**Hand-over after the visit to the regional road authority**

They need a crash-barrier transition: the length of steel guardrail that joins ordinary W-beam guardrail to the end of a concrete barrier. A struck guardrail moves back about 1 m and the concrete doesn't move, so cars now pocket and hit the wall's end. They expect to buy 2,000 sets a year.

**Crash duty**
- Redirect a 2,270 kg pick-up at 100 km/h and 25 degrees. Permanent bending is accepted.
- Carry 160 kN of rail pull into the concrete.
- Traffic runs from guardrail to concrete. Now and then a stray vehicle comes the other way, and its bodywork mustn't catch on top.

**What it meets**
- Guardrail to AASHTO M180, its top 800 mm above ground, ±20 mm.
- The road builder's reinforced 32 MPa wall: 915 mm high, 295 mm thick, upright at its end. Over the first 600 mm its top slopes up by 100 mm. The nose is cut back low down for wheels.
- Compacted soil. No footings may be dug.

**Limits**
- Beside the wall, the rail's top is no lower than the wall's.
- Steelwork no longer than 12.5 m, and no deeper than 500 mm from rail face to back.
- At most 550 kg a set without concrete, and 100 kg for any piece, which four people lift.
- 15 years in road salt without painting.
- A crew replaces struck pieces with hand tools, without cutting or welding.

**Price:** works cost below about €1,600 a set, without concrete.

**Our means:** a guardrail works with presses, brakes, roll-forming lines, welding, machining, thermal cutting, saws and a zinc bath. Suppliers offer castings, forgings, rolled sections, timber, plastics, rubber and fasteners.

# The design

## From 1 m of movement to none

The pick-up's sideways energy is ½ × 2,270 × (27.78 × sin 25°)² = 156 kJ. Ordinary guardrail absorbs it by moving back. Beside the wall it can't, so stiffness must rise in steps along the way. Two load cases follow:

- **Sideways push:** the rail spreads it over several posts, which lean in the soil.
- **Rail pull:** 160 kN runs through every splice and into the wall.

| Layout | Result |
|---|---|
| W-beam straight onto the wall | Pocket at the wall's end |
| W-beam on closer posts | Rail top stays at 806 mm, under the wall's 915 |
| Third wave, half above and half below | Top at 903 mm, still too low |
| Third wave, all the height gained above | Top at 1,000 mm: chosen |
| The same, with two thrie-beams nested | 478 + 87 = 565 kg, over the limit |

A second thrie-beam length in line would add 4 m to the 11.0 m of steelwork and break the 12.5 m limit.

The sequence is therefore W-beam, asymmetric panel, thrie-beam (three waves) and end connector. The splice centres are 3,810, 1,905 and 4,000 mm apart. Third wave and thicker strip make the thrie-beam about (3/2) × (3.5/2.7) = 1.9 times as stiff as the W-beam.

In the panel, the lower wave runs straight. The upper one climbs 194 mm over 1,575 mm, about 7 degrees, while a new wave grows between them.

## Ten posts, closing up

Two line posts stand 1,905 mm apart. Eight more follow, with gaps among them of 2 × 952.5, 2 × 1,000 and 3 × 500 mm toward the wall. All are driven, since footings are ruled out.

The line posts are standard W150 sections with 190 mm blocks, which keep wheels off the flanges. Rail, block and post take 83 + 190 + 150 = 423 mm. A 305 mm block would need 538 mm and break the 500 mm limit.

For the other eight, bought W150 posts with blocks would work too. At 16,000 a year, a lipped channel rolled in-house serves the price better. It measures 150 × 110 × 4.3 mm and is 1,860 mm long. One length and one punching serve all eight, with at least 881 mm in the soil.

## Letting the rail go

A post that leans back must not drag the rail down. Each channel's face has a window with an upright forked tab, 44 mm wide with a 26 mm slot open at the top. One M16 bolt clamps the rail's highest valley to it. As the post leans, the tab bends and the bolt slides off its tip.

The prongs lie over the rail's long slot, so a 44.5 mm washer carries the nut's squeeze out to where the rail backs them. I estimate release at about 8 kN; this depends on friction and needs a test.

Posts 2 and 3 from the wall have no bolt and back the rail by contact.

## Splices that face the traffic

The upstream sheet always lies on the traffic side, so no edge meets normal traffic. Laps are 318 mm long, with 8, 12 and 12 M16 bolts. Oval shoulders key in the slots, so a bolt is tightened from behind only.

The eight-bolt lap is the weakest. By EN 1993-1-8, the W-beam's four end bolts bear 30 kN each and the inner four 40.6 kN. Times 0.8 for oversize holes, that is 226 kN.

## 160 kN into the wall

The connector's three waves fade into a flat plate on the wall's face. Four M20 studs hold it. One stands only 71 mm below the wall's top, so it gets a 36 mm slot with 8 mm of travel each way. The other three have 24 mm holes with 2 mm, and take the pull.

Each then carries 53 kN. In 8 mm plate that is 53,300 / (20 × 8) = 333 MPa, under the 355 MPa yield. Play in the holes can make the shares uneven, but by EN 1993-1-8 the plate bears 0.8 × 2.5 × 0.72 × 470 × 20 × 8 / 1.25 = 87 kN at a stud. A 6 mm plate would see 444 MPa.

Expansion anchors would push outward on that top edge, so the studs are bonded.

## The corner above the wall

The connector reaches 992 mm, 77 mm above the wall, and its top needs backing. A welded bracket on the wall takes an M20 through bolt there. A box tube inside carries the bolt's squeeze across the hollow saddle.

Ramps lead bodywork over it from both sides. The long one slopes at 16 degrees. The short one faces the main traffic. If it ended on the wall's level top it would stand at 40 degrees, and a bonnet leaning over the rail could catch on it. So it runs on down the wall's sloping top, at 22 degrees. At 16 it would pass the wall's end before it landed; at 22 its foot keeps 320 mm from that end.

## Materials and processes

| Piece | Material | Process | What it asks of the shape |
|---|---|---|---|
| W-beam, thrie-beam | S355, 2.7 and 3.5 mm | Punch coil, roll-form, shear | One section throughout |
| Asymmetric panel | S355, 4 mm | Laser blank, press, trim, pierce | Gentle start of the new wave, straight ends that nest |
| End connector | S355, 8 mm | The same | 20 mm inside crest radius, gradual fade |
| Channel post | S235, 4.3 mm | Punch coil, roll-form, shear | Window clear of the bends |
| Saddle, ramps, base | S235, 6 mm | Laser, fold the saddle, MIG-weld | One plate thickness |
| Stiffener | S235 tube, 80 × 40 × 3 mm | Saw, weld | 1 mm gap for scatter |

The M180 section suits tooling that also makes ordinary guardrail, which serves the price. Panel and connector change section along their length, so they can't be rolled. The panel uses the next stock sheet above the thrie-beam's 3.5 mm.

All made steel is hot-dip galvanised after cutting and welding, with 85 µm of zinc.

**Bought:** line posts, composite blocks, guardrail bolts, nuts and washers, the through bolt, and studs with resin. The road builder supplies the wall.

## Building it from the wall outward

1. Weld and galvanise the bracket in the works.
2. Set out from the wall and drive the posts.
3. Anchor the bracket, drilling through its base.
4. Bolt connector and thrie-beam together while the nuts can be reached, then hang them on the posts.
5. Fit the wall studs and the through bolt. Tighten the stud nuts once the resin has cured.
6. Lap and bolt the panel, hook on the blocks, then lap and bolt the W-beam.

## Check against the brief

| Target | Verdict |
|---|---|
| Pick-up at 100 km/h, 25° | To be tested: only a crash test proves it |
| 160 kN into the concrete | Steel met, weakest lap 226 kN. Concrete missed, and still to be tested: I estimate pry-out of the stud group at about 170 kN, and concrete design asks 1.2 × 160 = 192 kN even for a crash. The anchorage must go deeper, by a length still to be worked out |
| No catching on top | To be tested; ramps on both sides, at 16 and 22 degrees. The steeper one faces the main traffic, and only a test can show that a bonnet leaning over the rail slides over it |
| M180 rail, top 800 ± 20 mm | Met: 806 mm |
| Rail no lower than the wall | Met: 992 mm along the connector, and still 967 mm where its end corner is rounded, against 915 |
| No footings | Met: all posts driven |
| Length 12.5 m | Met: 11.0 m |
| Depth 500 mm | Met: 423 mm at the line posts |
| 550 kg a set | Met: 478 kg, about 495 with zinc |
| 100 kg a piece | Met for single pieces: thrie-beam 87 kg, 91 with zinc. Missed when it is hung with the connector already bolted on: about 120 kg, which needs five people or a hoist. Question to the buyer: may the crew have either? If not, this lap must be redesigned to bolt up in place |
| 15 years in salt | To be tested. Above ground, 85 µm / 4.2 µm a year = 20 years. ISO 1461 asks for that much only above 6 mm; its 55 µm for steel up to 3 mm would last 13 years, so our bath must prove 85 µm on the W-beam and the bracket's stiffener. The loss in salted soil and the thickness of the fasteners' zinc aren't known yet |
| Replacement with hand tools | Met for rails, connector, blocks and bracket, which are bolted. Missed for posts, which need a puller and a driver, and for bent studs, which need new holes drilled. Bolts in bonded threaded sockets must replace the studs. Their holes are too wide to drill through connector and bracket, so a template must place them before the steel goes on, and the edge distance of the one 71 mm below the wall's top is still to be checked. Question to the buyer: may the crew bring a puller and a driver? |
| €1,600 | Not costed; a priced parts list is due before release. Served by the standard rail section, in-house posts, standard bought parts and one bracket plate |

Weak spots I accept:

- At 160 kN the W-beam's slot edges bruise: 20,000 / (16 × 2.7) = 463 MPa locally.
- Where two splice nuts face each other under a crest, the second needs a ring spanner.
- Panel and connector are heavy, at about 41 and 29 kg, for the sake of stock sheet and stud bearing.

Weak spots still open:

- The concrete round the studs is weaker than the splices and relies on the wall's reinforcement, until the anchorage goes deeper.
- Lap edges and the connector's 8 mm end face a stray vehicle from the other way. A crash test from that side must show that it doesn't catch on them.

## Shallow studs

The model that follows still has them, and no sockets. Release waits for the deeper anchorage and the sockets.

design.py (build123d, millimetres) builds the pieces and their assembly, and ends with product, the parts list, where each made piece names the folder of its shop programs. Its other words: joins: how the copies of a body hold; order: each copy with the way it comes from, and how far; stands: false if it is held, hung or bolted down; mounted: what a wall, door or bench holds; part_of: the larger machine; digs: goes into the ground; yearly: how many are made in a year; spec: the ratings, loads, sizes and flows of such a product.

FILE: design.py
from math import atan2, copysign, cos, degrees, hypot, radians, sin, tan

from build123d import *


# Rail section: AASHTO M180 W-beam 312 x 83 and thrie-beam 506 x 83, sized on the middle surface
PITCH, DEPTH, SLOPE, WAVE_R = 194, 80, 55, 24
EDGE, LIP, LIP_SLOPE, LIP_R = 58, 12, 80, 14  # the outermost flanks and their lips
W_T, THRIE_T = 2.7, 3.5
CONNECTOR_T = 8  # three M20 studs bear the rail's whole pull on it
PANEL_T = 4  # the next stock sheet above 3.5
RAIL_H = 650  # lowest valley above the ground
W_SPAN, PANEL_SPAN, THRIE_SPAN = 3810, 1905, 4000

# Splices: lap, columns and slots to AASHTO M180, the slots 83 apart across a crest
LAP, COLUMNS, DOWN_FLANK = 318, 216, 38
SPLICE_SLOT, POST_SLOT = (29, 23), (64, 19)

# Back and front of each sheet, from a rail's middle surface toward the traffic: the upstream sheet lies on top
# Both rolled rails have the standard section; the pressed pieces are formed to nest on them
W_BEAM, THRIE = (-W_T / 2, W_T / 2), (-THRIE_T / 2, THRIE_T / 2)
PANEL = (THRIE[1], THRIE[1] + PANEL_T)
CONNECTOR = (THRIE[0] - CONNECTOR_T, THRIE[0])
RAIL_Y, W_OUT = THRIE[0], PANEL[1] - W_BEAM[0]  # the W-beam stands so much nearer the traffic than the thrie-beam

# Asymmetric panel: rows of the growing middle wave (part of the taper, height, slope, radius)
# Halfway it is kept a little low and narrow, which leaves a flat for the head of the post bolt
TAPER_START = LAP / 2 + 6
TAPER = PANEL_SPAN - 2 * TAPER_START
MIDDLE_WAVE = [(0, 0, 0, 0), (0.125, 6, 30, 13), (0.25, 15, 48, 12), (0.5, 33, 58, 10), (0.75, 56, 57, 16), (1, DEPTH, SLOPE, WAVE_R)]

# End connector, measured from its splice centre
CONNECTOR_END, CONNECTOR_CORNER = 590, 25
CONNECTOR_H = 490  # without lips: its edges stop inside those of the thrie-beam
CONNECTOR_R = 20  # inside its crests: the thick plate would crack if it followed the rail's radius
FADE_START, FADE_R = 170, 740
VALLEY_HOLE_X, END_HOLE_X, M20_HOLE = 336, 538, 24
EDGE_SLOT = 36  # keeps the rail's pull off the anchor that is nearest the concrete's top

# Channel posts
POST_L, POST_W, POST_D, POST_LIP, POST_R = 1860, 110, 150, 25, 8
POST_HEAD = 135  # above the bolt
POST_T = 4.3
# Release tab: a fork in a window of the post's face. As the post leans back it bends open, and bolt and nut slide off it
TAB_W, TAB_ROOT, TAB_TIP, TAB_CUT, TAB_R = 44, -32, 28, 7.5, 2.5  # heights from the bolt
FORK_W, FORK_DROP = 26, 20  # takes the guardrail bolt's 24 x 16.5 shoulder, on a post driven up to 10 too high or too low
WINDOW_TOP, WINDOW_R = 75, 8  # lets nut and washer out
THRIE_POSTS = [3500, 3000, 2500, 2000, 1000, 0]  # posts 1 to 6, from the panel's splice
UNBOLTED = (2, 3)

# Line posts: the standard hot-rolled guardrail post, W150 x 13.5 (ASTM A6)
LINE_L, LINE_W, LINE_D = 1830, 100, 150
LINE_FLANGE, LINE_WEB, LINE_ROOT = 5.5, 4.3, 6.4
LINE_HEAD, LINE_GAUGE, LINE_HOLE = 176, 58, 20  # top above the bolt; a hole each side of the web
LINE_BOLT_X = [-0.75 * W_SPAN, -0.25 * W_SPAN]

# Spacer blocks: the standard self-hanging composite blockout for that post
BLOCK_W, BLOCK_H, BLOCK_D = 96, 356, 190
EAR_W, EAR_FLARE, EAR_L, HOOK_W, HOOK_T = 132, 30, 16, 24, 6
HOOK_LIP, SEAT_PLAY, BLOCK_SLOT = 16, 2, (26, 18)

# Concrete barrier end; its face lies behind the connector
NOSE_X, WALL_Y = 5620, RAIL_Y - CONNECTOR[0]
WALL_L, WALL_W, WALL_H = 3790, 295, 915
TOP_TAPER, NOSE_CHAMFER, WHEEL_CUT = (600, 100), (100, 75), (460, 115, 355)
TWIST_X, LEAN, KNEE_H, TOE_H, TOE_W = 1500, 62, 255, 75, 130

# Top bracket, measured from the middle of its flat top
BRACKET_X, BRACKET_W, BRACKET_H, BRACKET_TOP = 6470, 150, 147, 150
PLATE_T, PLATE_R, TIP_H = 6, 8, 5
SHORT_RUN, LONG_RUN, ACCESS_D = 350, 495, 60  # each ramp's run down to the level of the wall's flat top
SHORT_DROP, SLOPE_PLAY = 42, 20  # the short ramp runs on down the wall's sloping top, with play for setting out the bracket
TOP_ANCHOR_X, BOLT_SLOT, BOLT_SLOT_Z = (-125, 170), (108, 22), 63
BASE_L, BASE_W = 380, 144  # the saddle's sides stand on it and overhang it by a weld's leg
M16_HOLE = 20  # passes the anchors' 18 mm hammer bit
TONGUE_W = 60  # closes each side under its slot, and locates the base
STIFFENER_H, STIFFENER_W, STIFFENER_T, STIFFENER_R = 80, 40, 3, 6  # a box tube round the through bolt
WELD_GAP = 1  # behind the stiffener and round the tongues: takes up the scatter of bending and cutting
STIFFENER_L, BASE_X = BRACKET_W - 2 * PLATE_T - WELD_GAP, sum(TOP_ANCHOR_X) / 2

# Fasteners: mushroom-head guardrail bolts with recessed nuts, and bonded anchors
HEAD_D, HEAD_H = 33, 8
SHOULDER, SHOULDER_H = (24, 16.5), 5.5  # the standard oval shoulder
NUT_AF, NARROW_NUT, DEEP_NUT, INCH_NUT = 32, 15, 19, 17.5
RECESS_D, RECESS_H = 25, 1.6  # in a nut's face: takes a shoulder that stands out of a thin lap
WASHER_T, UNC = 3, 25.4 * 5 / 8
# The standard 5/8 in guardrail washer spans both prongs of a fork, and carries the nut's squeeze past the rail's slot behind them
POST_WASHER, POST_WASHER_T = (17.5, 44.5), 3.4
LARGE_ANCHOR, SMALL_ANCHOR, STAND_OUT = (20, 187), (16, 145), 26
RESIN, RESIN_PLAY = 1, 0.05  # round each stud: unlike a wedge it doesn't burst the concrete's edge

RAIL_Z = POST_L - POST_HEAD
GROUND = RAIL_Z - RAIL_H
THRIE_X, CONNECTOR_X = PANEL_SPAN, PANEL_SPAN + THRIE_SPAN
W_CRESTS, THRIE_CRESTS = [-PITCH / 2, PITCH / 2], [-PITCH / 2, PITCH / 2, 1.5 * PITCH]
CONNECTOR_HOLES = [(VALLEY_HOLE_X, z) for z in (0, PITCH)] + [(END_HOLE_X, z) for z in THRIE_CRESTS]
EDGE_HOLE, BOLT_SLOT_X = CONNECTOR_HOLES[1], CONNECTOR_X + END_HOLE_X - BRACKET_X
THRIE_SLOTS = [x for n, x in enumerate(THRIE_POSTS, 1) if n != 3] + [THRIE_SPAN]  # in both valleys; none at post 3


def across(x, out=0):
    """The plane of a rail's section: up, and toward the traffic."""
    return Plane((x, -out, 0), x_dir=(0, 0, 1), z_dir=(1, 0, 0))


def bend(radius, angle):
    """A section is a path of (length, turn); a straight has no turn."""
    return radius * radians(abs(angle)), angle


def flank(height, slope, radius):
    """Length of a wave's straight flank, and half the width of its foot."""
    a = radians(slope)
    length = (height - 2 * radius * (1 - cos(a))) / sin(a)
    return length, 2 * radius * sin(a) + length * cos(a)


FLANK, FOOT = flank(DEPTH, SLOPE, WAVE_R)
VALLEY = PITCH - 2 * FOOT


def rail_path(grown=None):
    """Start, heading and path of a rail from its lower lip; grown is a row of the middle wave."""
    a, b = radians(SLOPE), radians(LIP_SLOPE)
    start = (-PITCH / 2 - WAVE_R * sin(a) - EDGE * cos(a) - LIP_R * (sin(b) - sin(a)) - LIP * cos(b),
             DEPTH - WAVE_R * (1 - cos(a)) - EDGE * sin(a) - LIP_R * (cos(a) - cos(b)) - LIP * sin(b))
    outer = [(LIP, 0), bend(LIP_R, SLOPE - LIP_SLOPE), (EDGE, 0), bend(WAVE_R, -2 * SLOPE), (FLANK, 0), bend(WAVE_R, SLOPE)]
    middle = [(VALLEY, 0)]
    if grown:
        part, height, slope, radius = grown
        middle = [(VALLEY * share / 14, 0) for share in (4, 1, 1, 2, 1, 1, 4)]  # where the wave starts, its seven stretches lie flat
        if height:
            length, foot = flank(height, slope, radius)
            side = [((VALLEY + part * PITCH) / 2 - foot, 0), bend(radius, slope), (length, 0)]
            middle = side + [bend(radius, -2 * slope)] + side[::-1]
    return start, LIP_SLOPE, outer + middle + outer[::-1]


def post_path():
    """Start, heading and path of the channel's outside, from the front lip."""
    corner = POST_R + POST_T
    side = [(POST_LIP - corner, 0), bend(corner, -90), (POST_W - 2 * corner, 0), bend(corner, -90)]
    return (POST_W / 2, POST_LIP), -90, side + [(POST_D - 2 * corner, 0)] + side[::-1]


def panel_section(row):
    """Plane, path and faces of the panel at a row: its valleys lie in one plane, from behind the W-beam to the front of the thrie-beam."""
    out = W_OUT * (1 - row[0])
    return across(TAPER_START + row[0] * TAPER, out), rail_path(row), (PANEL[0] - out, PANEL[1] - out)


W_PATH, THRIE_PATH = rail_path(), rail_path(MIDDLE_WAVE[-1])
PANEL_SECTIONS = [panel_section(row) for row in MIDDLE_WAVE]


def surface_line(start, heading, path, left):
    """The line that runs beside a path, so far to its left."""
    at, edges = Vector(start) + Vector(0, left).rotate(Axis.Z, heading), []
    with BuildLine():
        for length, turn in path:
            way = Vector(1, 0).rotate(Axis.Z, heading)
            edges.append(JernArc(at, way, length / radians(abs(turn)) - copysign(1, turn) * left, turn) if turn else Line(at, at + way * length))
            at, heading = edges[-1] @ 1, heading + turn
    return Wire([line.edge() for line in edges])


def strip(path, layer):
    """The section of a sheet whose two faces run beside a path."""
    back, front = (surface_line(*path, left) for left in layer)
    return Face(Wire([*back.edges(), Edge.make_line(back @ 1, front @ 1), *front.edges(), Edge.make_line(front @ 0, back @ 0)]))


def splice(x, crests, out=0):
    """A plane on the middle surface at each bolt of a splice, looking toward the traffic: upper and lower flank in turn."""
    a = radians(SLOPE)
    y, z = WAVE_R * (1 - cos(a)) + DOWN_FLANK * sin(a) - DEPTH - out, WAVE_R * sin(a) + DOWN_FLANK * cos(a)
    return [Plane((x + column * COLUMNS / 2, y, crest + up * z), (1, 0, 0), (0, -cos(a), up * sin(a)))
            for column in (-1, 1) for crest in crests for up in (1, -1)]


def slots(splices, valleys=()):
    """Punches for the splice bolts, and for post slots at (x, z, angle)."""
    with BuildPart() as punches:
        with BuildSketch(*splices):
            SlotOverall(*SPLICE_SLOT)
        for x, z, angle in valleys:
            with BuildSketch(Plane.XZ), Locations((x, z)):
                SlotOverall(*POST_SLOT, rotation=angle)
        extrude(amount=10, both=True)
    return punches.part


W_SLOTS = [(W_SPAN * n / 4, 0, 0) for n in range(5)]
PANEL_SLOTS = [(0, 0, 0), (PANEL_SPAN / 2, 0, 0), (PANEL_SPAN / 2, PITCH / 2, degrees(atan2(PITCH, TAPER))), (PANEL_SPAN, 0, 0), (PANEL_SPAN, PITCH, 0)]
PANEL_SPLICES = splice(0, W_CRESTS, W_OUT) + splice(PANEL_SPAN, THRIE_CRESTS)


def make_w_beam():
    with BuildPart() as rail:
        extrude(across(-LAP / 2) * strip(W_PATH, W_BEAM), W_SPAN + LAP, dir=(1, 0, 0))
        add(slots(splice(0, W_CRESTS) + splice(W_SPAN, W_CRESTS), W_SLOTS), mode=Mode.SUBTRACT)
    return rail.part


def make_thrie_beam():
    with BuildPart() as rail:
        extrude(across(-LAP / 2) * strip(THRIE_PATH, THRIE), THRIE_SPAN + LAP, dir=(1, 0, 0))
        add(slots(splice(0, THRIE_CRESTS) + splice(THRIE_SPAN, THRIE_CRESTS), [(x, z, 0) for x in THRIE_SLOTS for z in (0, PITCH)]), mode=Mode.SUBTRACT)
    return rail.part


def make_panel():
    sections = [plane * strip(path, layer) for plane, path, layer in PANEL_SECTIONS]
    with BuildPart() as panel:
        loft(sections)
        extrude(sections[0], TAPER_START + LAP / 2, dir=(-1, 0, 0))
        extrude(sections[-1], TAPER_START + LAP / 2, dir=(1, 0, 0))
        add(slots(PANEL_SPLICES, PANEL_SLOTS), mode=Mode.SUBTRACT)
    return panel.part


def connector_form(left, margin=50):
    """A block whose face is one side of the connector: three waves that dive into a flat."""
    start, a = -LAP / 2 - margin, radians(SLOPE)
    apex = DEPTH - WAVE_R + (WAVE_R + left) / cos(a)
    with BuildSketch(across(FADE_START)) as waves:
        with Locations(*[(z, apex) for z in THRIE_CRESTS]):
            Polygon((-PITCH / 2 + 1, (1 - PITCH / 2) * tan(a)), (PITCH / 2 - 1, (1 - PITCH / 2) * tan(a)), (0, 0), align=None)
        fillet(waves.vertices().group_by(Axis.Y)[-1], CONNECTOR_R + left - CONNECTOR[0])
    with BuildPart() as form:
        extrude(waves.sketch, FADE_START - start, dir=(-1, 0, 0))
        revolve(waves.sketch.faces(), Axis((FADE_START, FADE_R - DEPTH, 0), (0, 0, 1)), 30)
        split(bisect_by=Plane.XZ.offset(left - margin / 2))
        with Locations((start, -left, PITCH / 2)):
            Box(CONNECTOR_END + margin - start, margin, 3 * PITCH + 2 * margin, align=(Align.MIN, Align.MIN, Align.CENTER))
        flat = form.faces().filter_by(Plane.XZ).sort_by(Axis.Y)[0]
        feet = flat.edges().filter_by_position(Axis.X, -LAP / 2, CONNECTOR_END).filter_by_position(Axis.Z, -PITCH, 2 * PITCH)
        fillet(feet, WAVE_R - left)
    return form.part


def make_connector():
    with BuildPart() as connector:
        with BuildSketch(Plane.XZ) as outline:
            with Locations((-LAP / 2, PITCH / 2)):
                Rectangle(CONNECTOR_END + LAP / 2, CONNECTOR_H, align=(Align.MIN, Align.CENTER))
            fillet(outline.vertices().group_by(Axis.X)[-1], CONNECTOR_CORNER)
            with Locations(*CONNECTOR_HOLES):
                Circle(M20_HOLE / 2, mode=Mode.SUBTRACT)
            with Locations(EDGE_HOLE):
                SlotOverall(EDGE_SLOT, M20_HOLE, mode=Mode.SUBTRACT)
        extrude(amount=2 * DEPTH, both=True)
        add(connector_form(CONNECTOR[1]), mode=Mode.INTERSECT)
        add(connector_form(CONNECTOR[0]), mode=Mode.SUBTRACT)
        add(slots(splice(0, THRIE_CRESTS)), mode=Mode.SUBTRACT)
    return connector.part


def tab_window():
    """Corners (x, z, radius) of the opening that leaves the release tab standing."""
    side = TAB_W / 2 + TAB_CUT
    half = [(side, WINDOW_TOP, WINDOW_R), (side, TAB_ROOT, TAB_R), (TAB_W / 2, TAB_ROOT, TAB_R), (TAB_W / 2, TAB_TIP, TAB_R),
            (FORK_W / 2, TAB_TIP, TAB_R), (FORK_W / 2, -FORK_DROP, WINDOW_R)]
    return half + [(-x, z, radius) for x, z, radius in half[::-1]]


def make_post():
    """Its origin is the bolt's place on its face."""
    with BuildPart() as post:
        extrude(Plane.XY.offset(POST_HEAD) * strip(post_path(), (-POST_T, 0)), POST_L, dir=(0, 0, -1))
        with BuildSketch(Plane.XZ) as window:
            Polygon(*[(x, z) for x, z, _ in tab_window()], align=None)
            for x, z, radius in tab_window():
                fillet(window.vertices().sort_by_distance((x, z))[0], radius)
        extrude(amount=POST_T, both=True, mode=Mode.SUBTRACT)
    return post.part


def make_line_post():
    with BuildPart() as post:
        with BuildSketch(Plane.XY.offset(LINE_HEAD)), Locations((0, LINE_D / 2)):
            Rectangle(LINE_W, LINE_D)
            with GridLocations(LINE_W + LINE_WEB, 0, 2, 1):
                RectangleRounded(LINE_W, LINE_D - 2 * LINE_FLANGE, LINE_ROOT, mode=Mode.SUBTRACT)
        extrude(amount=-LINE_L)
        with BuildSketch(Plane.XZ), GridLocations(LINE_GAUGE, 0, 2, 1):
            Circle(LINE_HOLE / 2)
        extrude(amount=-LINE_D, mode=Mode.SUBTRACT)
    return post.part


def make_block():
    """Bears on the whole flange. An ear at each side keeps it from turning, and two hooks hang it on the post's top."""
    # The cores inside its thick walls aren't drawn
    side = [(BLOCK_W / 2, 0), (BLOCK_W / 2, BLOCK_D - EAR_FLARE), (EAR_W / 2, BLOCK_D), (EAR_W / 2, BLOCK_D + EAR_L),
            ((LINE_W + SEAT_PLAY) / 2, BLOCK_D + EAR_L), ((LINE_W + SEAT_PLAY) / 2, BLOCK_D)]
    top = Plane.XY.offset(LINE_HEAD + HOOK_T)
    with BuildPart() as block:
        with BuildSketch(top):
            Polygon(*side, *[(-x, y) for x, y in side[::-1]], align=None)
        extrude(amount=-BLOCK_H)
        for length, drop in ((EAR_L, HOOK_T), (EAR_L - LINE_FLANGE - SEAT_PLAY, HOOK_T + HOOK_LIP)):
            with BuildSketch(top), Locations((0, BLOCK_D + EAR_L - length / 2)), GridLocations(LINE_GAUGE, 0, 2, 1):
                Rectangle(HOOK_W, length)
            extrude(amount=-drop)
        with BuildSketch(Plane.XZ), GridLocations(LINE_GAUGE, 0, 2, 1):
            SlotOverall(*BLOCK_SLOT)
        extrude(amount=-BLOCK_D, mode=Mode.SUBTRACT)
    return block.part


def saddle_side():
    """The saddle's side below the bend: each sloping edge carries a ramp, and the base lies in a notch on both sides of the tongue."""
    under, tangent = BRACKET_H - PLATE_T, BRACKET_H - PLATE_T - PLATE_R
    corners = []
    for way, run, drop in ((1, LONG_RUN, 0), (-1, SHORT_RUN, SHORT_DROP)):
        shoulder, tip = (way * (BRACKET_TOP / 2 + run * (1 - z / under)) for z in (tangent, TIP_H - drop))
        corners += [(tip, -drop), (tip, TIP_H - drop), (shoulder, tangent)][::way]
    corners.append((NOSE_X + TOP_TAPER[0] - BRACKET_X - SLOPE_PLAY, 0))  # from here the edge follows the wall's sloping top
    with BuildSketch() as side:
        Polygon(*corners, align=None)
        with Locations((BASE_X, 0)):
            Rectangle(BASE_L + WELD_GAP, 2 * PLATE_T, mode=Mode.SUBTRACT)
        with Locations((BOLT_SLOT_X, PLATE_T / 2)):
            Rectangle(TONGUE_W, PLATE_T)
        with Locations((BOLT_SLOT_X, BOLT_SLOT_Z)):
            SlotOverall(*BOLT_SLOT, rotation=90, mode=Mode.SUBTRACT)
    return side.sketch


def make_saddle():
    corner, side = PLATE_R + PLATE_T, saddle_side()
    arch = (-BRACKET_W / 2, BRACKET_H - corner), 90, [bend(corner, -90), (BRACKET_W - 2 * corner, 0), bend(corner, -90)]
    with BuildPart() as saddle:
        with BuildSketch(Plane.XZ.offset(BRACKET_W / 2), Plane.XZ.offset(PLATE_T - BRACKET_W / 2)):
            add(side)
        extrude(amount=-PLATE_T)
        extrude(Plane.YZ * strip(arch, (-PLATE_T, 0)), BRACKET_TOP / 2, both=True)
    return saddle.part


def ramp_sizes(run, anchor_x, drop=0):
    """Length and slope of a ramp, and how far down it the hole lies that stands over the anchor."""
    slope = atan2(BRACKET_H - PLATE_T, run)
    return hypot(run, BRACKET_H - PLATE_T) + drop / sin(slope), degrees(slope), (abs(anchor_x) - BRACKET_TOP / 2 - PLATE_T / 2 * sin(slope)) / cos(slope)


SHORT_RAMP, LONG_RAMP = ramp_sizes(SHORT_RUN, TOP_ANCHOR_X[0], SHORT_DROP), ramp_sizes(LONG_RUN, TOP_ANCHOR_X[1])


def ramp(length, hole):
    with BuildPart() as plate:
        with BuildSketch():
            Rectangle(length, BRACKET_W, align=(Align.MIN, Align.CENTER))
            with Locations((hole, 0)):
                Circle(ACCESS_D / 2, mode=Mode.SUBTRACT)
        extrude(amount=PLATE_T)
    return plate.part


def make_short_ramp():
    return ramp(SHORT_RAMP[0], SHORT_RAMP[2])


def make_long_ramp():
    return ramp(LONG_RAMP[0], LONG_RAMP[2])


def make_base_plate():
    with BuildPart() as plate:
        with BuildSketch():
            Rectangle(BASE_L, BASE_W)
            with GridLocations(TOP_ANCHOR_X[1] - TOP_ANCHOR_X[0], 0, 2, 1):
                Circle(M16_HOLE / 2, mode=Mode.SUBTRACT)
            with Locations((BOLT_SLOT_X - BASE_X, 0)), GridLocations(0, BRACKET_W - 2 * WELD_GAP, 1, 2):
                Rectangle(TONGUE_W + WELD_GAP, 2 * PLATE_T, mode=Mode.SUBTRACT)
        extrude(amount=PLATE_T)
    return plate.part


def make_stiffener():
    """Carries the through bolt's squeeze across the hollow saddle."""
    with BuildPart() as tube:
        with BuildSketch(Plane.XZ):
            RectangleRounded(STIFFENER_W, STIFFENER_H, STIFFENER_R)
            offset(amount=-STIFFENER_T, mode=Mode.SUBTRACT)
        extrude(amount=STIFFENER_L / 2, both=True)
    return tube.part


def facet(a, b, c):
    return Plane(a, z_dir=(Vector(b) - Vector(a)).cross(Vector(c) - Vector(a)))

def make_concrete():
    with BuildPart() as toe:
        with BuildSketch():
            Polygon((TWIST_X, 0), (WALL_L, -TOE_W), (WALL_L, 0), align=None)
        extrude(amount=KNEE_H)
        split(bisect_by=facet((TWIST_X, 0, TOE_H), (WALL_L, -TOE_W, TOE_H), (WALL_L, 0, KNEE_H)), keep=Keep.BOTTOM)
    with BuildPart() as wall:
        Box(WALL_L, WALL_W, WALL_H, align=Align.MIN)
        split(bisect_by=facet((TWIST_X, 0, WALL_H), (WALL_L, LEAN, WALL_H), (WALL_L, 0, KNEE_H)))
        split(bisect_by=facet((0, 0, WALL_H - TOP_TAPER[1]), (TOP_TAPER[0], 0, WALL_H), (TOP_TAPER[0], WALL_W, WALL_H)), keep=Keep.BOTTOM)
        for length, depth, height in ((*NOSE_CHAMFER, WALL_H), WHEEL_CUT):
            with BuildSketch():
                Polygon((0, 0), (length, 0), (0, depth), align=None)
            extrude(amount=height, mode=Mode.SUBTRACT)
        add(toe.part)
        # Anchor holes, drilled on site
        with Locations(*[Plane.XZ.shift_origin((CONNECTOR_X + x - NOSE_X, 0, RAIL_H + z)) for x, z in CONNECTOR_HOLES[:-1]]):
            Hole(LARGE_ANCHOR[0] / 2 + RESIN, LARGE_ANCHOR[1] - STAND_OUT)
        with Locations(*[(BRACKET_X + x - NOSE_X, BRACKET_W / 2, WALL_H) for x in TOP_ANCHOR_X]):
            Hole(SMALL_ANCHOR[0] / 2 + RESIN, SMALL_ANCHOR[1] - STAND_OUT)
    return wall.part

def make_rail_bolt(length, d=16):
    """Mushroom head, and an oval shoulder that keeps it from turning in the slot."""
    with BuildPart() as bolt:
        with BuildSketch(Plane.XZ):
            with BuildLine():
                Polyline((0, HEAD_H), (0, -length), (d / 2 - 1.5, -length), (d / 2, 1.5 - length), (d / 2, 0), (HEAD_D / 2 - 1, 0), (HEAD_D / 2, 1))
                TangentArc((0, HEAD_H), (HEAD_D / 2, 1), tangent=(1, 0))
            make_face()
        revolve(axis=Axis.Z)
        with BuildSketch():
            SlotOverall(*SHOULDER)
        extrude(amount=-SHOULDER_H)
    return bolt.part


def hexagon(across, height):
    with BuildPart() as body:
        with BuildSketch():
            RegularPolygon(across / 2, 6, major_radius=False)
        extrude(amount=height)
    return body.part


def make_nut(d, across, height):
    with BuildPart() as nut:
        add(hexagon(across, height))
        Hole(d / 2)
    return nut.part


def make_rail_nut(d, across, height):
    with BuildPart() as nut:
        add(make_nut(d, across, height))
        Cylinder(RECESS_D / 2, RECESS_H, align=(Align.CENTER, Align.CENTER, Align.MIN), mode=Mode.SUBTRACT)
    return nut.part


def make_washer(bore, outside, thickness=WASHER_T):
    with BuildPart() as washer:
        Cylinder(outside / 2, thickness, align=(Align.CENTER, Align.CENTER, Align.MIN))
        Hole(bore / 2)
    return washer.part


def make_hex_bolt(d, length, across, head):
    with BuildPart() as bolt:
        add(hexagon(across, head))
        Cylinder(d / 2, length, align=(Align.CENTER, Align.CENTER, Align.MAX))
    return bolt.part


def make_anchor(d, length, plate):
    """A stud with its sleeve of resin. Its origin lies under the washer, on a plate so thick."""
    with BuildPart() as stud:
        with Locations((0, 0, STAND_OUT - length / 2)):
            Cylinder(d / 2, length)
        chamfer(stud.edges().filter_by(GeomType.CIRCLE), 1.5)
        with BuildSketch(Plane.XY.offset(-plate)):
            Circle(d / 2 + RESIN - RESIN_PLAY)
        extrude(amount=STAND_OUT + plate - length)
    return stud.part


def facing(x, y, z):
    """A place whose z axis looks toward the traffic."""
    return Location((x, y, z), (90, 0, 0))


def behind(place, depth):
    """The place of a nut so far behind a bolt's head."""
    return place * Location((0, 0, -depth), (180, 0, 0))


if __name__ == "__main__":
    post, line_post, block = make_post(), make_line_post(), make_block()
    splice_bolt, post_bolt, long_bolt = make_rail_bolt(32), make_rail_bolt(50), make_rail_bolt(254, UNC)
    narrow_nut, deep_nut, inch_nut = make_rail_nut(16, NUT_AF, NARROW_NUT), make_rail_nut(16, NUT_AF, DEEP_NUT), make_rail_nut(UNC, 2 * UNC, INCH_NUT)
    large_anchor, large_nut, large_washer = make_anchor(*LARGE_ANCHOR, CONNECTOR_T), make_nut(20, 30, 18), make_washer(21, 37)
    small_anchor, small_nut, small_washer = make_anchor(*SMALL_ANCHOR, PLATE_T), make_nut(16, 24, 14.8), make_washer(17, 30)

    rail = Location((0, RAIL_Y, RAIL_Z))
    posts = [(THRIE_X + x, 0, RAIL_Z + PITCH) for x in THRIE_POSTS] + [(PANEL_SPAN * part, -THRIE_T, RAIL_Z + PITCH * part) for part in (0.5, 0)]
    sheets = [THRIE_T] * 5 + [THRIE_T + PANEL_T, PANEL_T, PANEL_T + W_T]  # in front of each post
    seats = [(facing(x, y - t, z), t + POST_T) for n, ((x, y, z), t) in enumerate(zip(posts, sheets), 1) if n not in UNBOLTED]
    post_bolts = [(at, grip + POST_WASHER_T) for at, grip in seats]
    laps = [(splice(CONNECTOR_X, THRIE_CRESTS), THRIE[1], THRIE_T + CONNECTOR_T), (splice(THRIE_X, THRIE_CRESTS), PANEL[1], PANEL_T + THRIE_T),
            (splice(0, W_CRESTS, W_OUT), W_BEAM[1], W_T + PANEL_T)]
    splice_bolts = [(rail * plane.offset(front).location, grip) for planes, front, grip in laps for plane in planes]
    blocks = [Location((x + LINE_GAUGE / 2, RAIL_Y - PANEL[1], RAIL_Z)) for x in LINE_BOLT_X]
    long_bolts = [facing(x, RAIL_Y - PANEL[1] - W_T, RAIL_Z) for x in LINE_BOLT_X]
    *wall_anchors, through = [facing(CONNECTOR_X + x, WALL_Y - CONNECTOR_T, RAIL_Z + z) for x, z in CONNECTOR_HOLES]
    bracket = Location((BRACKET_X, WALL_Y + BRACKET_W / 2, GROUND + WALL_H))
    top_anchors = [bracket * Location((x, 0, PLATE_T)) for x in TOP_ANCHOR_X]
    ridge, on_washer = Location((BRACKET_TOP / 2, 0, BRACKET_H - PLATE_T)), Location((0, 0, WASHER_T))

    assembly = Compound(children=[
        Location((NOSE_X, WALL_Y, GROUND)) * make_concrete(),  # Concrete end-1
        rail * Location((-W_SPAN, -W_OUT, 0)) * make_w_beam(),  # W-beam-1
        rail * make_panel(),  # Asymmetric panel-1
        rail * Location((THRIE_X, 0, 0)) * make_thrie_beam(),  # Thrie-beam-1
        rail * Location((CONNECTOR_X, 0, 0)) * make_connector(),  # End connector-1
        *[Location(at) * post for at in posts],  # Channel post
        *[at * Location((0, BLOCK_D, 0)) * line_post for at in blocks],  # Line post
        *[at * block for at in blocks],  # Spacer block
        bracket * make_saddle(),  # Bracket saddle-1
        bracket * Rotation(0, 0, 180) * ridge * Rotation(0, SHORT_RAMP[1], 0) * make_short_ramp(),  # Short ramp-1
        bracket * ridge * Rotation(0, LONG_RAMP[1], 0) * make_long_ramp(),  # Long ramp-1
        bracket * Location((BASE_X, 0, 0)) * make_base_plate(),  # Bracket base-1
        bracket * Location((BOLT_SLOT_X, -WELD_GAP / 2, PLATE_T + STIFFENER_H / 2)) * make_stiffener(),  # Bracket stiffener-1
        *[at * splice_bolt for at, grip in splice_bolts],  # Splice bolt
        *[at * post_bolt for at, grip in post_bolts],  # Post bolt
        *[behind(at, grip) * make_washer(*POST_WASHER, POST_WASHER_T) for at, grip in seats],  # Post washer
        *[behind(at, grip) * narrow_nut for at, grip in splice_bolts[:24] + post_bolts],  # Narrow nut
        *[behind(at, grip) * deep_nut for at, grip in splice_bolts[24:]],  # Deep nut
        *[at * long_bolt for at in long_bolts],  # Long post bolt
        *[behind(at, W_T + BLOCK_D + LINE_FLANGE) * inch_nut for at in long_bolts],  # Long bolt nut
        *[at * large_anchor for at in wall_anchors],  # Large anchor
        through * on_washer * make_hex_bolt(20, 200, 30, 12.5),  # Through bolt-1
        *[at * large_washer for at in [*wall_anchors, through, behind(through, CONNECTOR_T + BRACKET_W)]],  # Large washer
        *[at * on_washer * large_nut for at in [*wall_anchors, behind(through, CONNECTOR_T + BRACKET_W)]],  # Large nut
        *[at * small_anchor for at in top_anchors],  # Small anchor
        *[at * small_washer for at in top_anchors],  # Small washer
        *[at * on_washer * small_nut for at in top_anchors],  # Small nut
    ])


def copies(name, first, last, step=1):
    return [f"{name}-{n}" for n in range(first, last + 1, step)]


def steel(folder, material):
    return {"folder": folder, "material": material, "finish": "zinc steel"}


def threaded(name, male, d, pitch, z0, z1):
    return {"bought": name, "material": "steel", "finish": "zinc steel", "threads": [{"male": male, "d": d, "pitch": pitch, "from": [0, 0, z0], "to": [0, 0, z1]}]}


def splice_steps(first, last, nut, first_nut):
    """Bolts from the traffic side, nuts from behind: upper flanks, then lower ones."""
    steps = []
    for k, up in enumerate((1, -1)):
        out = Vector(0, -cos(radians(SLOPE)), up * sin(radians(SLOPE)))
        steps += [{"put": copies("Splice bolt", first + k, last, 2), "from": list(out), "travel": 40},
                  {"put": copies(nut, first_nut + k, first_nut + last - first, 2), "path": [list(out * -24.7), [0, 80, 0]]}]
    return steps


def put(names, way, travel):
    return {"put": names, "from": way, "travel": travel}


UP, DOWN, FRONT, BACK = [0, 0, 1], [0, 0, -1], [0, -1, 0], [0, 1, 0]
S355, S235 = "structural steel S355", "mild steel S235"
DRIVEN = copies("Channel post", 1, 8) + copies("Line post", 1, 2)
INTO_CHANNEL = [[0, 50, 0], [0, 0, POST_HEAD + 30]]

product = {
    "name": "Road barrier transition, W-beam to thrie-beam to concrete",
    "yearly": 2000,
    "pieces": {
        "W-beam": steel("w_beam", S355),
        "Asymmetric panel": steel("panel", S355),
        "Thrie-beam": steel("thrie_beam", S355),
        "End connector": steel("connector", S355),
        "Channel post": steel("post", S235),
        "Bracket saddle": steel("saddle", S235),
        "Short ramp": steel("short_ramp", S235),
        "Long ramp": steel("long_ramp", S235),
        "Bracket base": steel("base_plate", S235),
        "Bracket stiffener": steel("stiffener", S235),
        "Line post": {"bought": "guardrail post W150 x 13.5 x 1830, hot-rolled, punched, hot-dip galvanised", "material": "steel", "finish": "zinc steel"},
        "Spacer block": {"bought": "composite guardrail blockout 100 x 190 x 356, self-hanging, recycled polyethylene and rubber",
                         "material": "HDPE", "finish": "grey plastic", "grams": 3900},
        # Bare 32 MPa concrete on a footing, with edge bars and close links round the anchors, supplied by the road's builder:
        "Concrete end": {"bought": "precast concrete barrier end, F-shape, 3.8 m", "material": "concrete", "finish": "#a59a88 paint", "grams": 2400000},
        "Splice bolt": threaded("guardrail bolt M16 x 32, class 8.8, hot-dip galvanised", True, 16, 2, -SHOULDER_H, -32),
        "Post bolt": threaded("guardrail bolt M16 x 50, class 4.6, hot-dip galvanised", True, 16, 2, -SHOULDER_H, -50),
        "Post washer": {"bought": "round guardrail washer 5/8 in, 17.5 x 44.5 x 3.4, hot-dip galvanised", "material": "steel", "finish": "zinc steel"},
        "Long post bolt": threaded("guardrail bolt 5/8-11 x 10 in, A307, hot-dip galvanised", True, UNC, 25.4 / 11, -154, -254),
        "Narrow nut": threaded("recessed guardrail nut M16, narrow, 32 across flats, hot-dip galvanised", False, 16, 2, RECESS_H, NARROW_NUT),
        "Deep nut": threaded("recessed guardrail nut M16, deep, 32 across flats, hot-dip galvanised", False, 16, 2, RECESS_H, DEEP_NUT),
        "Long bolt nut": threaded("recessed guardrail nut 5/8-11, hot-dip galvanised", False, UNC, 25.4 / 11, RECESS_H, INCH_NUT),
        "Large anchor": threaded("bonded anchor M20 x 187, class 8.8, hot-dip galvanised, with resin", True, 20, 2.5, STAND_OUT, -CONNECTOR_T),
        "Small anchor": threaded("bonded anchor M16 x 145, class 8.8, hot-dip galvanised, with resin", True, 16, 2, STAND_OUT, -PLATE_T),
        # The bolt is class 8.8 and these five are hot-dip galvanised; the anchors' nuts and washers come with them
        "Through bolt": {"bought": "ISO4017 M20x200"},
        "Large washer": {"bought": "ISO7089 M20"},
        "Large nut": {"bought": "ISO4032 M20"},
        "Small washer": {"bought": "ISO7089 M16"},
        "Small nut": {"bought": "ISO4032 M16"},
    },
    # MIG welds, made before galvanising; the base is seal-welded to the saddle from inside and outside before the ramps go on
    "joins": [["Bracket stiffener-1", "Bracket base-1", "weld"]]
    + [[plate, "Bracket saddle-1", "weld"] for plate in ("Bracket base-1", "Bracket stiffener-1", "Short ramp-1", "Long ramp-1")]
    + [[anchor, "Concrete end-1", "glue"] for anchor in copies("Large anchor", 1, 4) + copies("Small anchor", 1, 2)],  # the resin ends at the concrete's face: the plates bear on the studs' steel
    # The rail's height is set out from the concrete's top. The posts are driven, and the anchor holes are drilled through bracket and
    # connector once these are in place. Of two splice nuts that face each other under a crest, the second takes a ring spanner
    "order": [
        {"put": ["Concrete end-1"]},
        put(DRIVEN, UP, 1100),
        {"group": "top bracket", "steps": [{"put": ["Bracket base-1"]}, put(["Bracket stiffener-1"], UP, 30),
                                           put(["Bracket saddle-1"], UP, 100), put(["Short ramp-1", "Long ramp-1"], UP, 160)]},
        put(["@top bracket"], UP, 50),
        *[put(copies(name, 1, 2), UP, 280) for name in ("Small anchor", "Small washer", "Small nut")],
        {"group": "approach rail", "steps": [{"put": ["End connector-1"]}, put(["Thrie-beam-1"], FRONT, 100), *splice_steps(1, 12, "Narrow nut", 1)]},
        put(["@approach rail"], FRONT, 100),
        put(copies("Post bolt", 1, 3), FRONT, 140),
        {"put": copies("Post washer", 1, 3), "path": INTO_CHANNEL},
        {"put": copies("Narrow nut", 25, 27), "path": INTO_CHANNEL},
        put(copies("Large anchor", 1, 4), FRONT, 250),
        put(copies("Large washer", 1, 4), FRONT, 100),
        put(copies("Large nut", 1, 4), FRONT, 100),
        {"group": "through bolt", "steps": [{"put": ["Through bolt-1"]}, put(["Large washer-5"], BACK, 210)]},
        put(["@through bolt"], FRONT, 290),
        put(["Large washer-6"], BACK, 160),
        put(["Large nut-5"], BACK, 160),
        put(["Asymmetric panel-1"], FRONT, 100),
        *splice_steps(13, 24, "Narrow nut", 13),
        {"put": copies("Spacer block", 1, 2), "path": [[0, 0, HOOK_LIP + 5], [0, -50, 0]]},
        put(["W-beam-1"], FRONT, 100),
        *splice_steps(25, 32, "Deep nut", 1),
        put(copies("Post bolt", 4, 6), FRONT, 140),
        {"put": copies("Post washer", 4, 6), "path": INTO_CHANNEL},
        {"put": copies("Narrow nut", 28, 30), "path": INTO_CHANNEL},
        put(copies("Long post bolt", 1, 2), FRONT, 340),
        {"put": copies("Long bolt nut", 1, 2), "path": [[0, 70, 0], [-60, 0, 0]]},
    ],
    "stands": False,
    "part_of": "roadside safety barrier",
    "mounted": ["Concrete end-1", *DRIVEN],  # held by the soil, whose surface lies at GROUND, and not by a wall; in a crash the posts lean in it
    "digs": DRIVEN,
    # The true rating is a 2270 kg pick-up at 100 km/h and 25 degrees, which bends posts and rails for good. Listed are the loads that
    # must do no damage: that crash's pull along the rail, ploughed snow against the rail, and a worker on it
    "spec": {"size": [NOSE_X + WALL_L + W_SPAN + LAP / 2, None, None],
             "loads": [{"on": "W-beam-1", "newtons": 160000, "way": [-1, 0, 0], "at": [-W_SPAN, RAIL_Y - W_OUT - DEPTH / 2, RAIL_Z]},
                       {"on": "W-beam-1", "newtons": 5000, "way": BACK, "at": [-W_SPAN / 2, RAIL_Y - W_OUT - DEPTH, RAIL_Z + PITCH / 2]},
                       {"on": "Thrie-beam-1", "newtons": 5000, "way": BACK, "at": [THRIE_X + 500, RAIL_Y - DEPTH, RAIL_Z + PITCH / 2]},
                       {"on": "Asymmetric panel-1", "newtons": 1000, "way": DOWN}]},
}
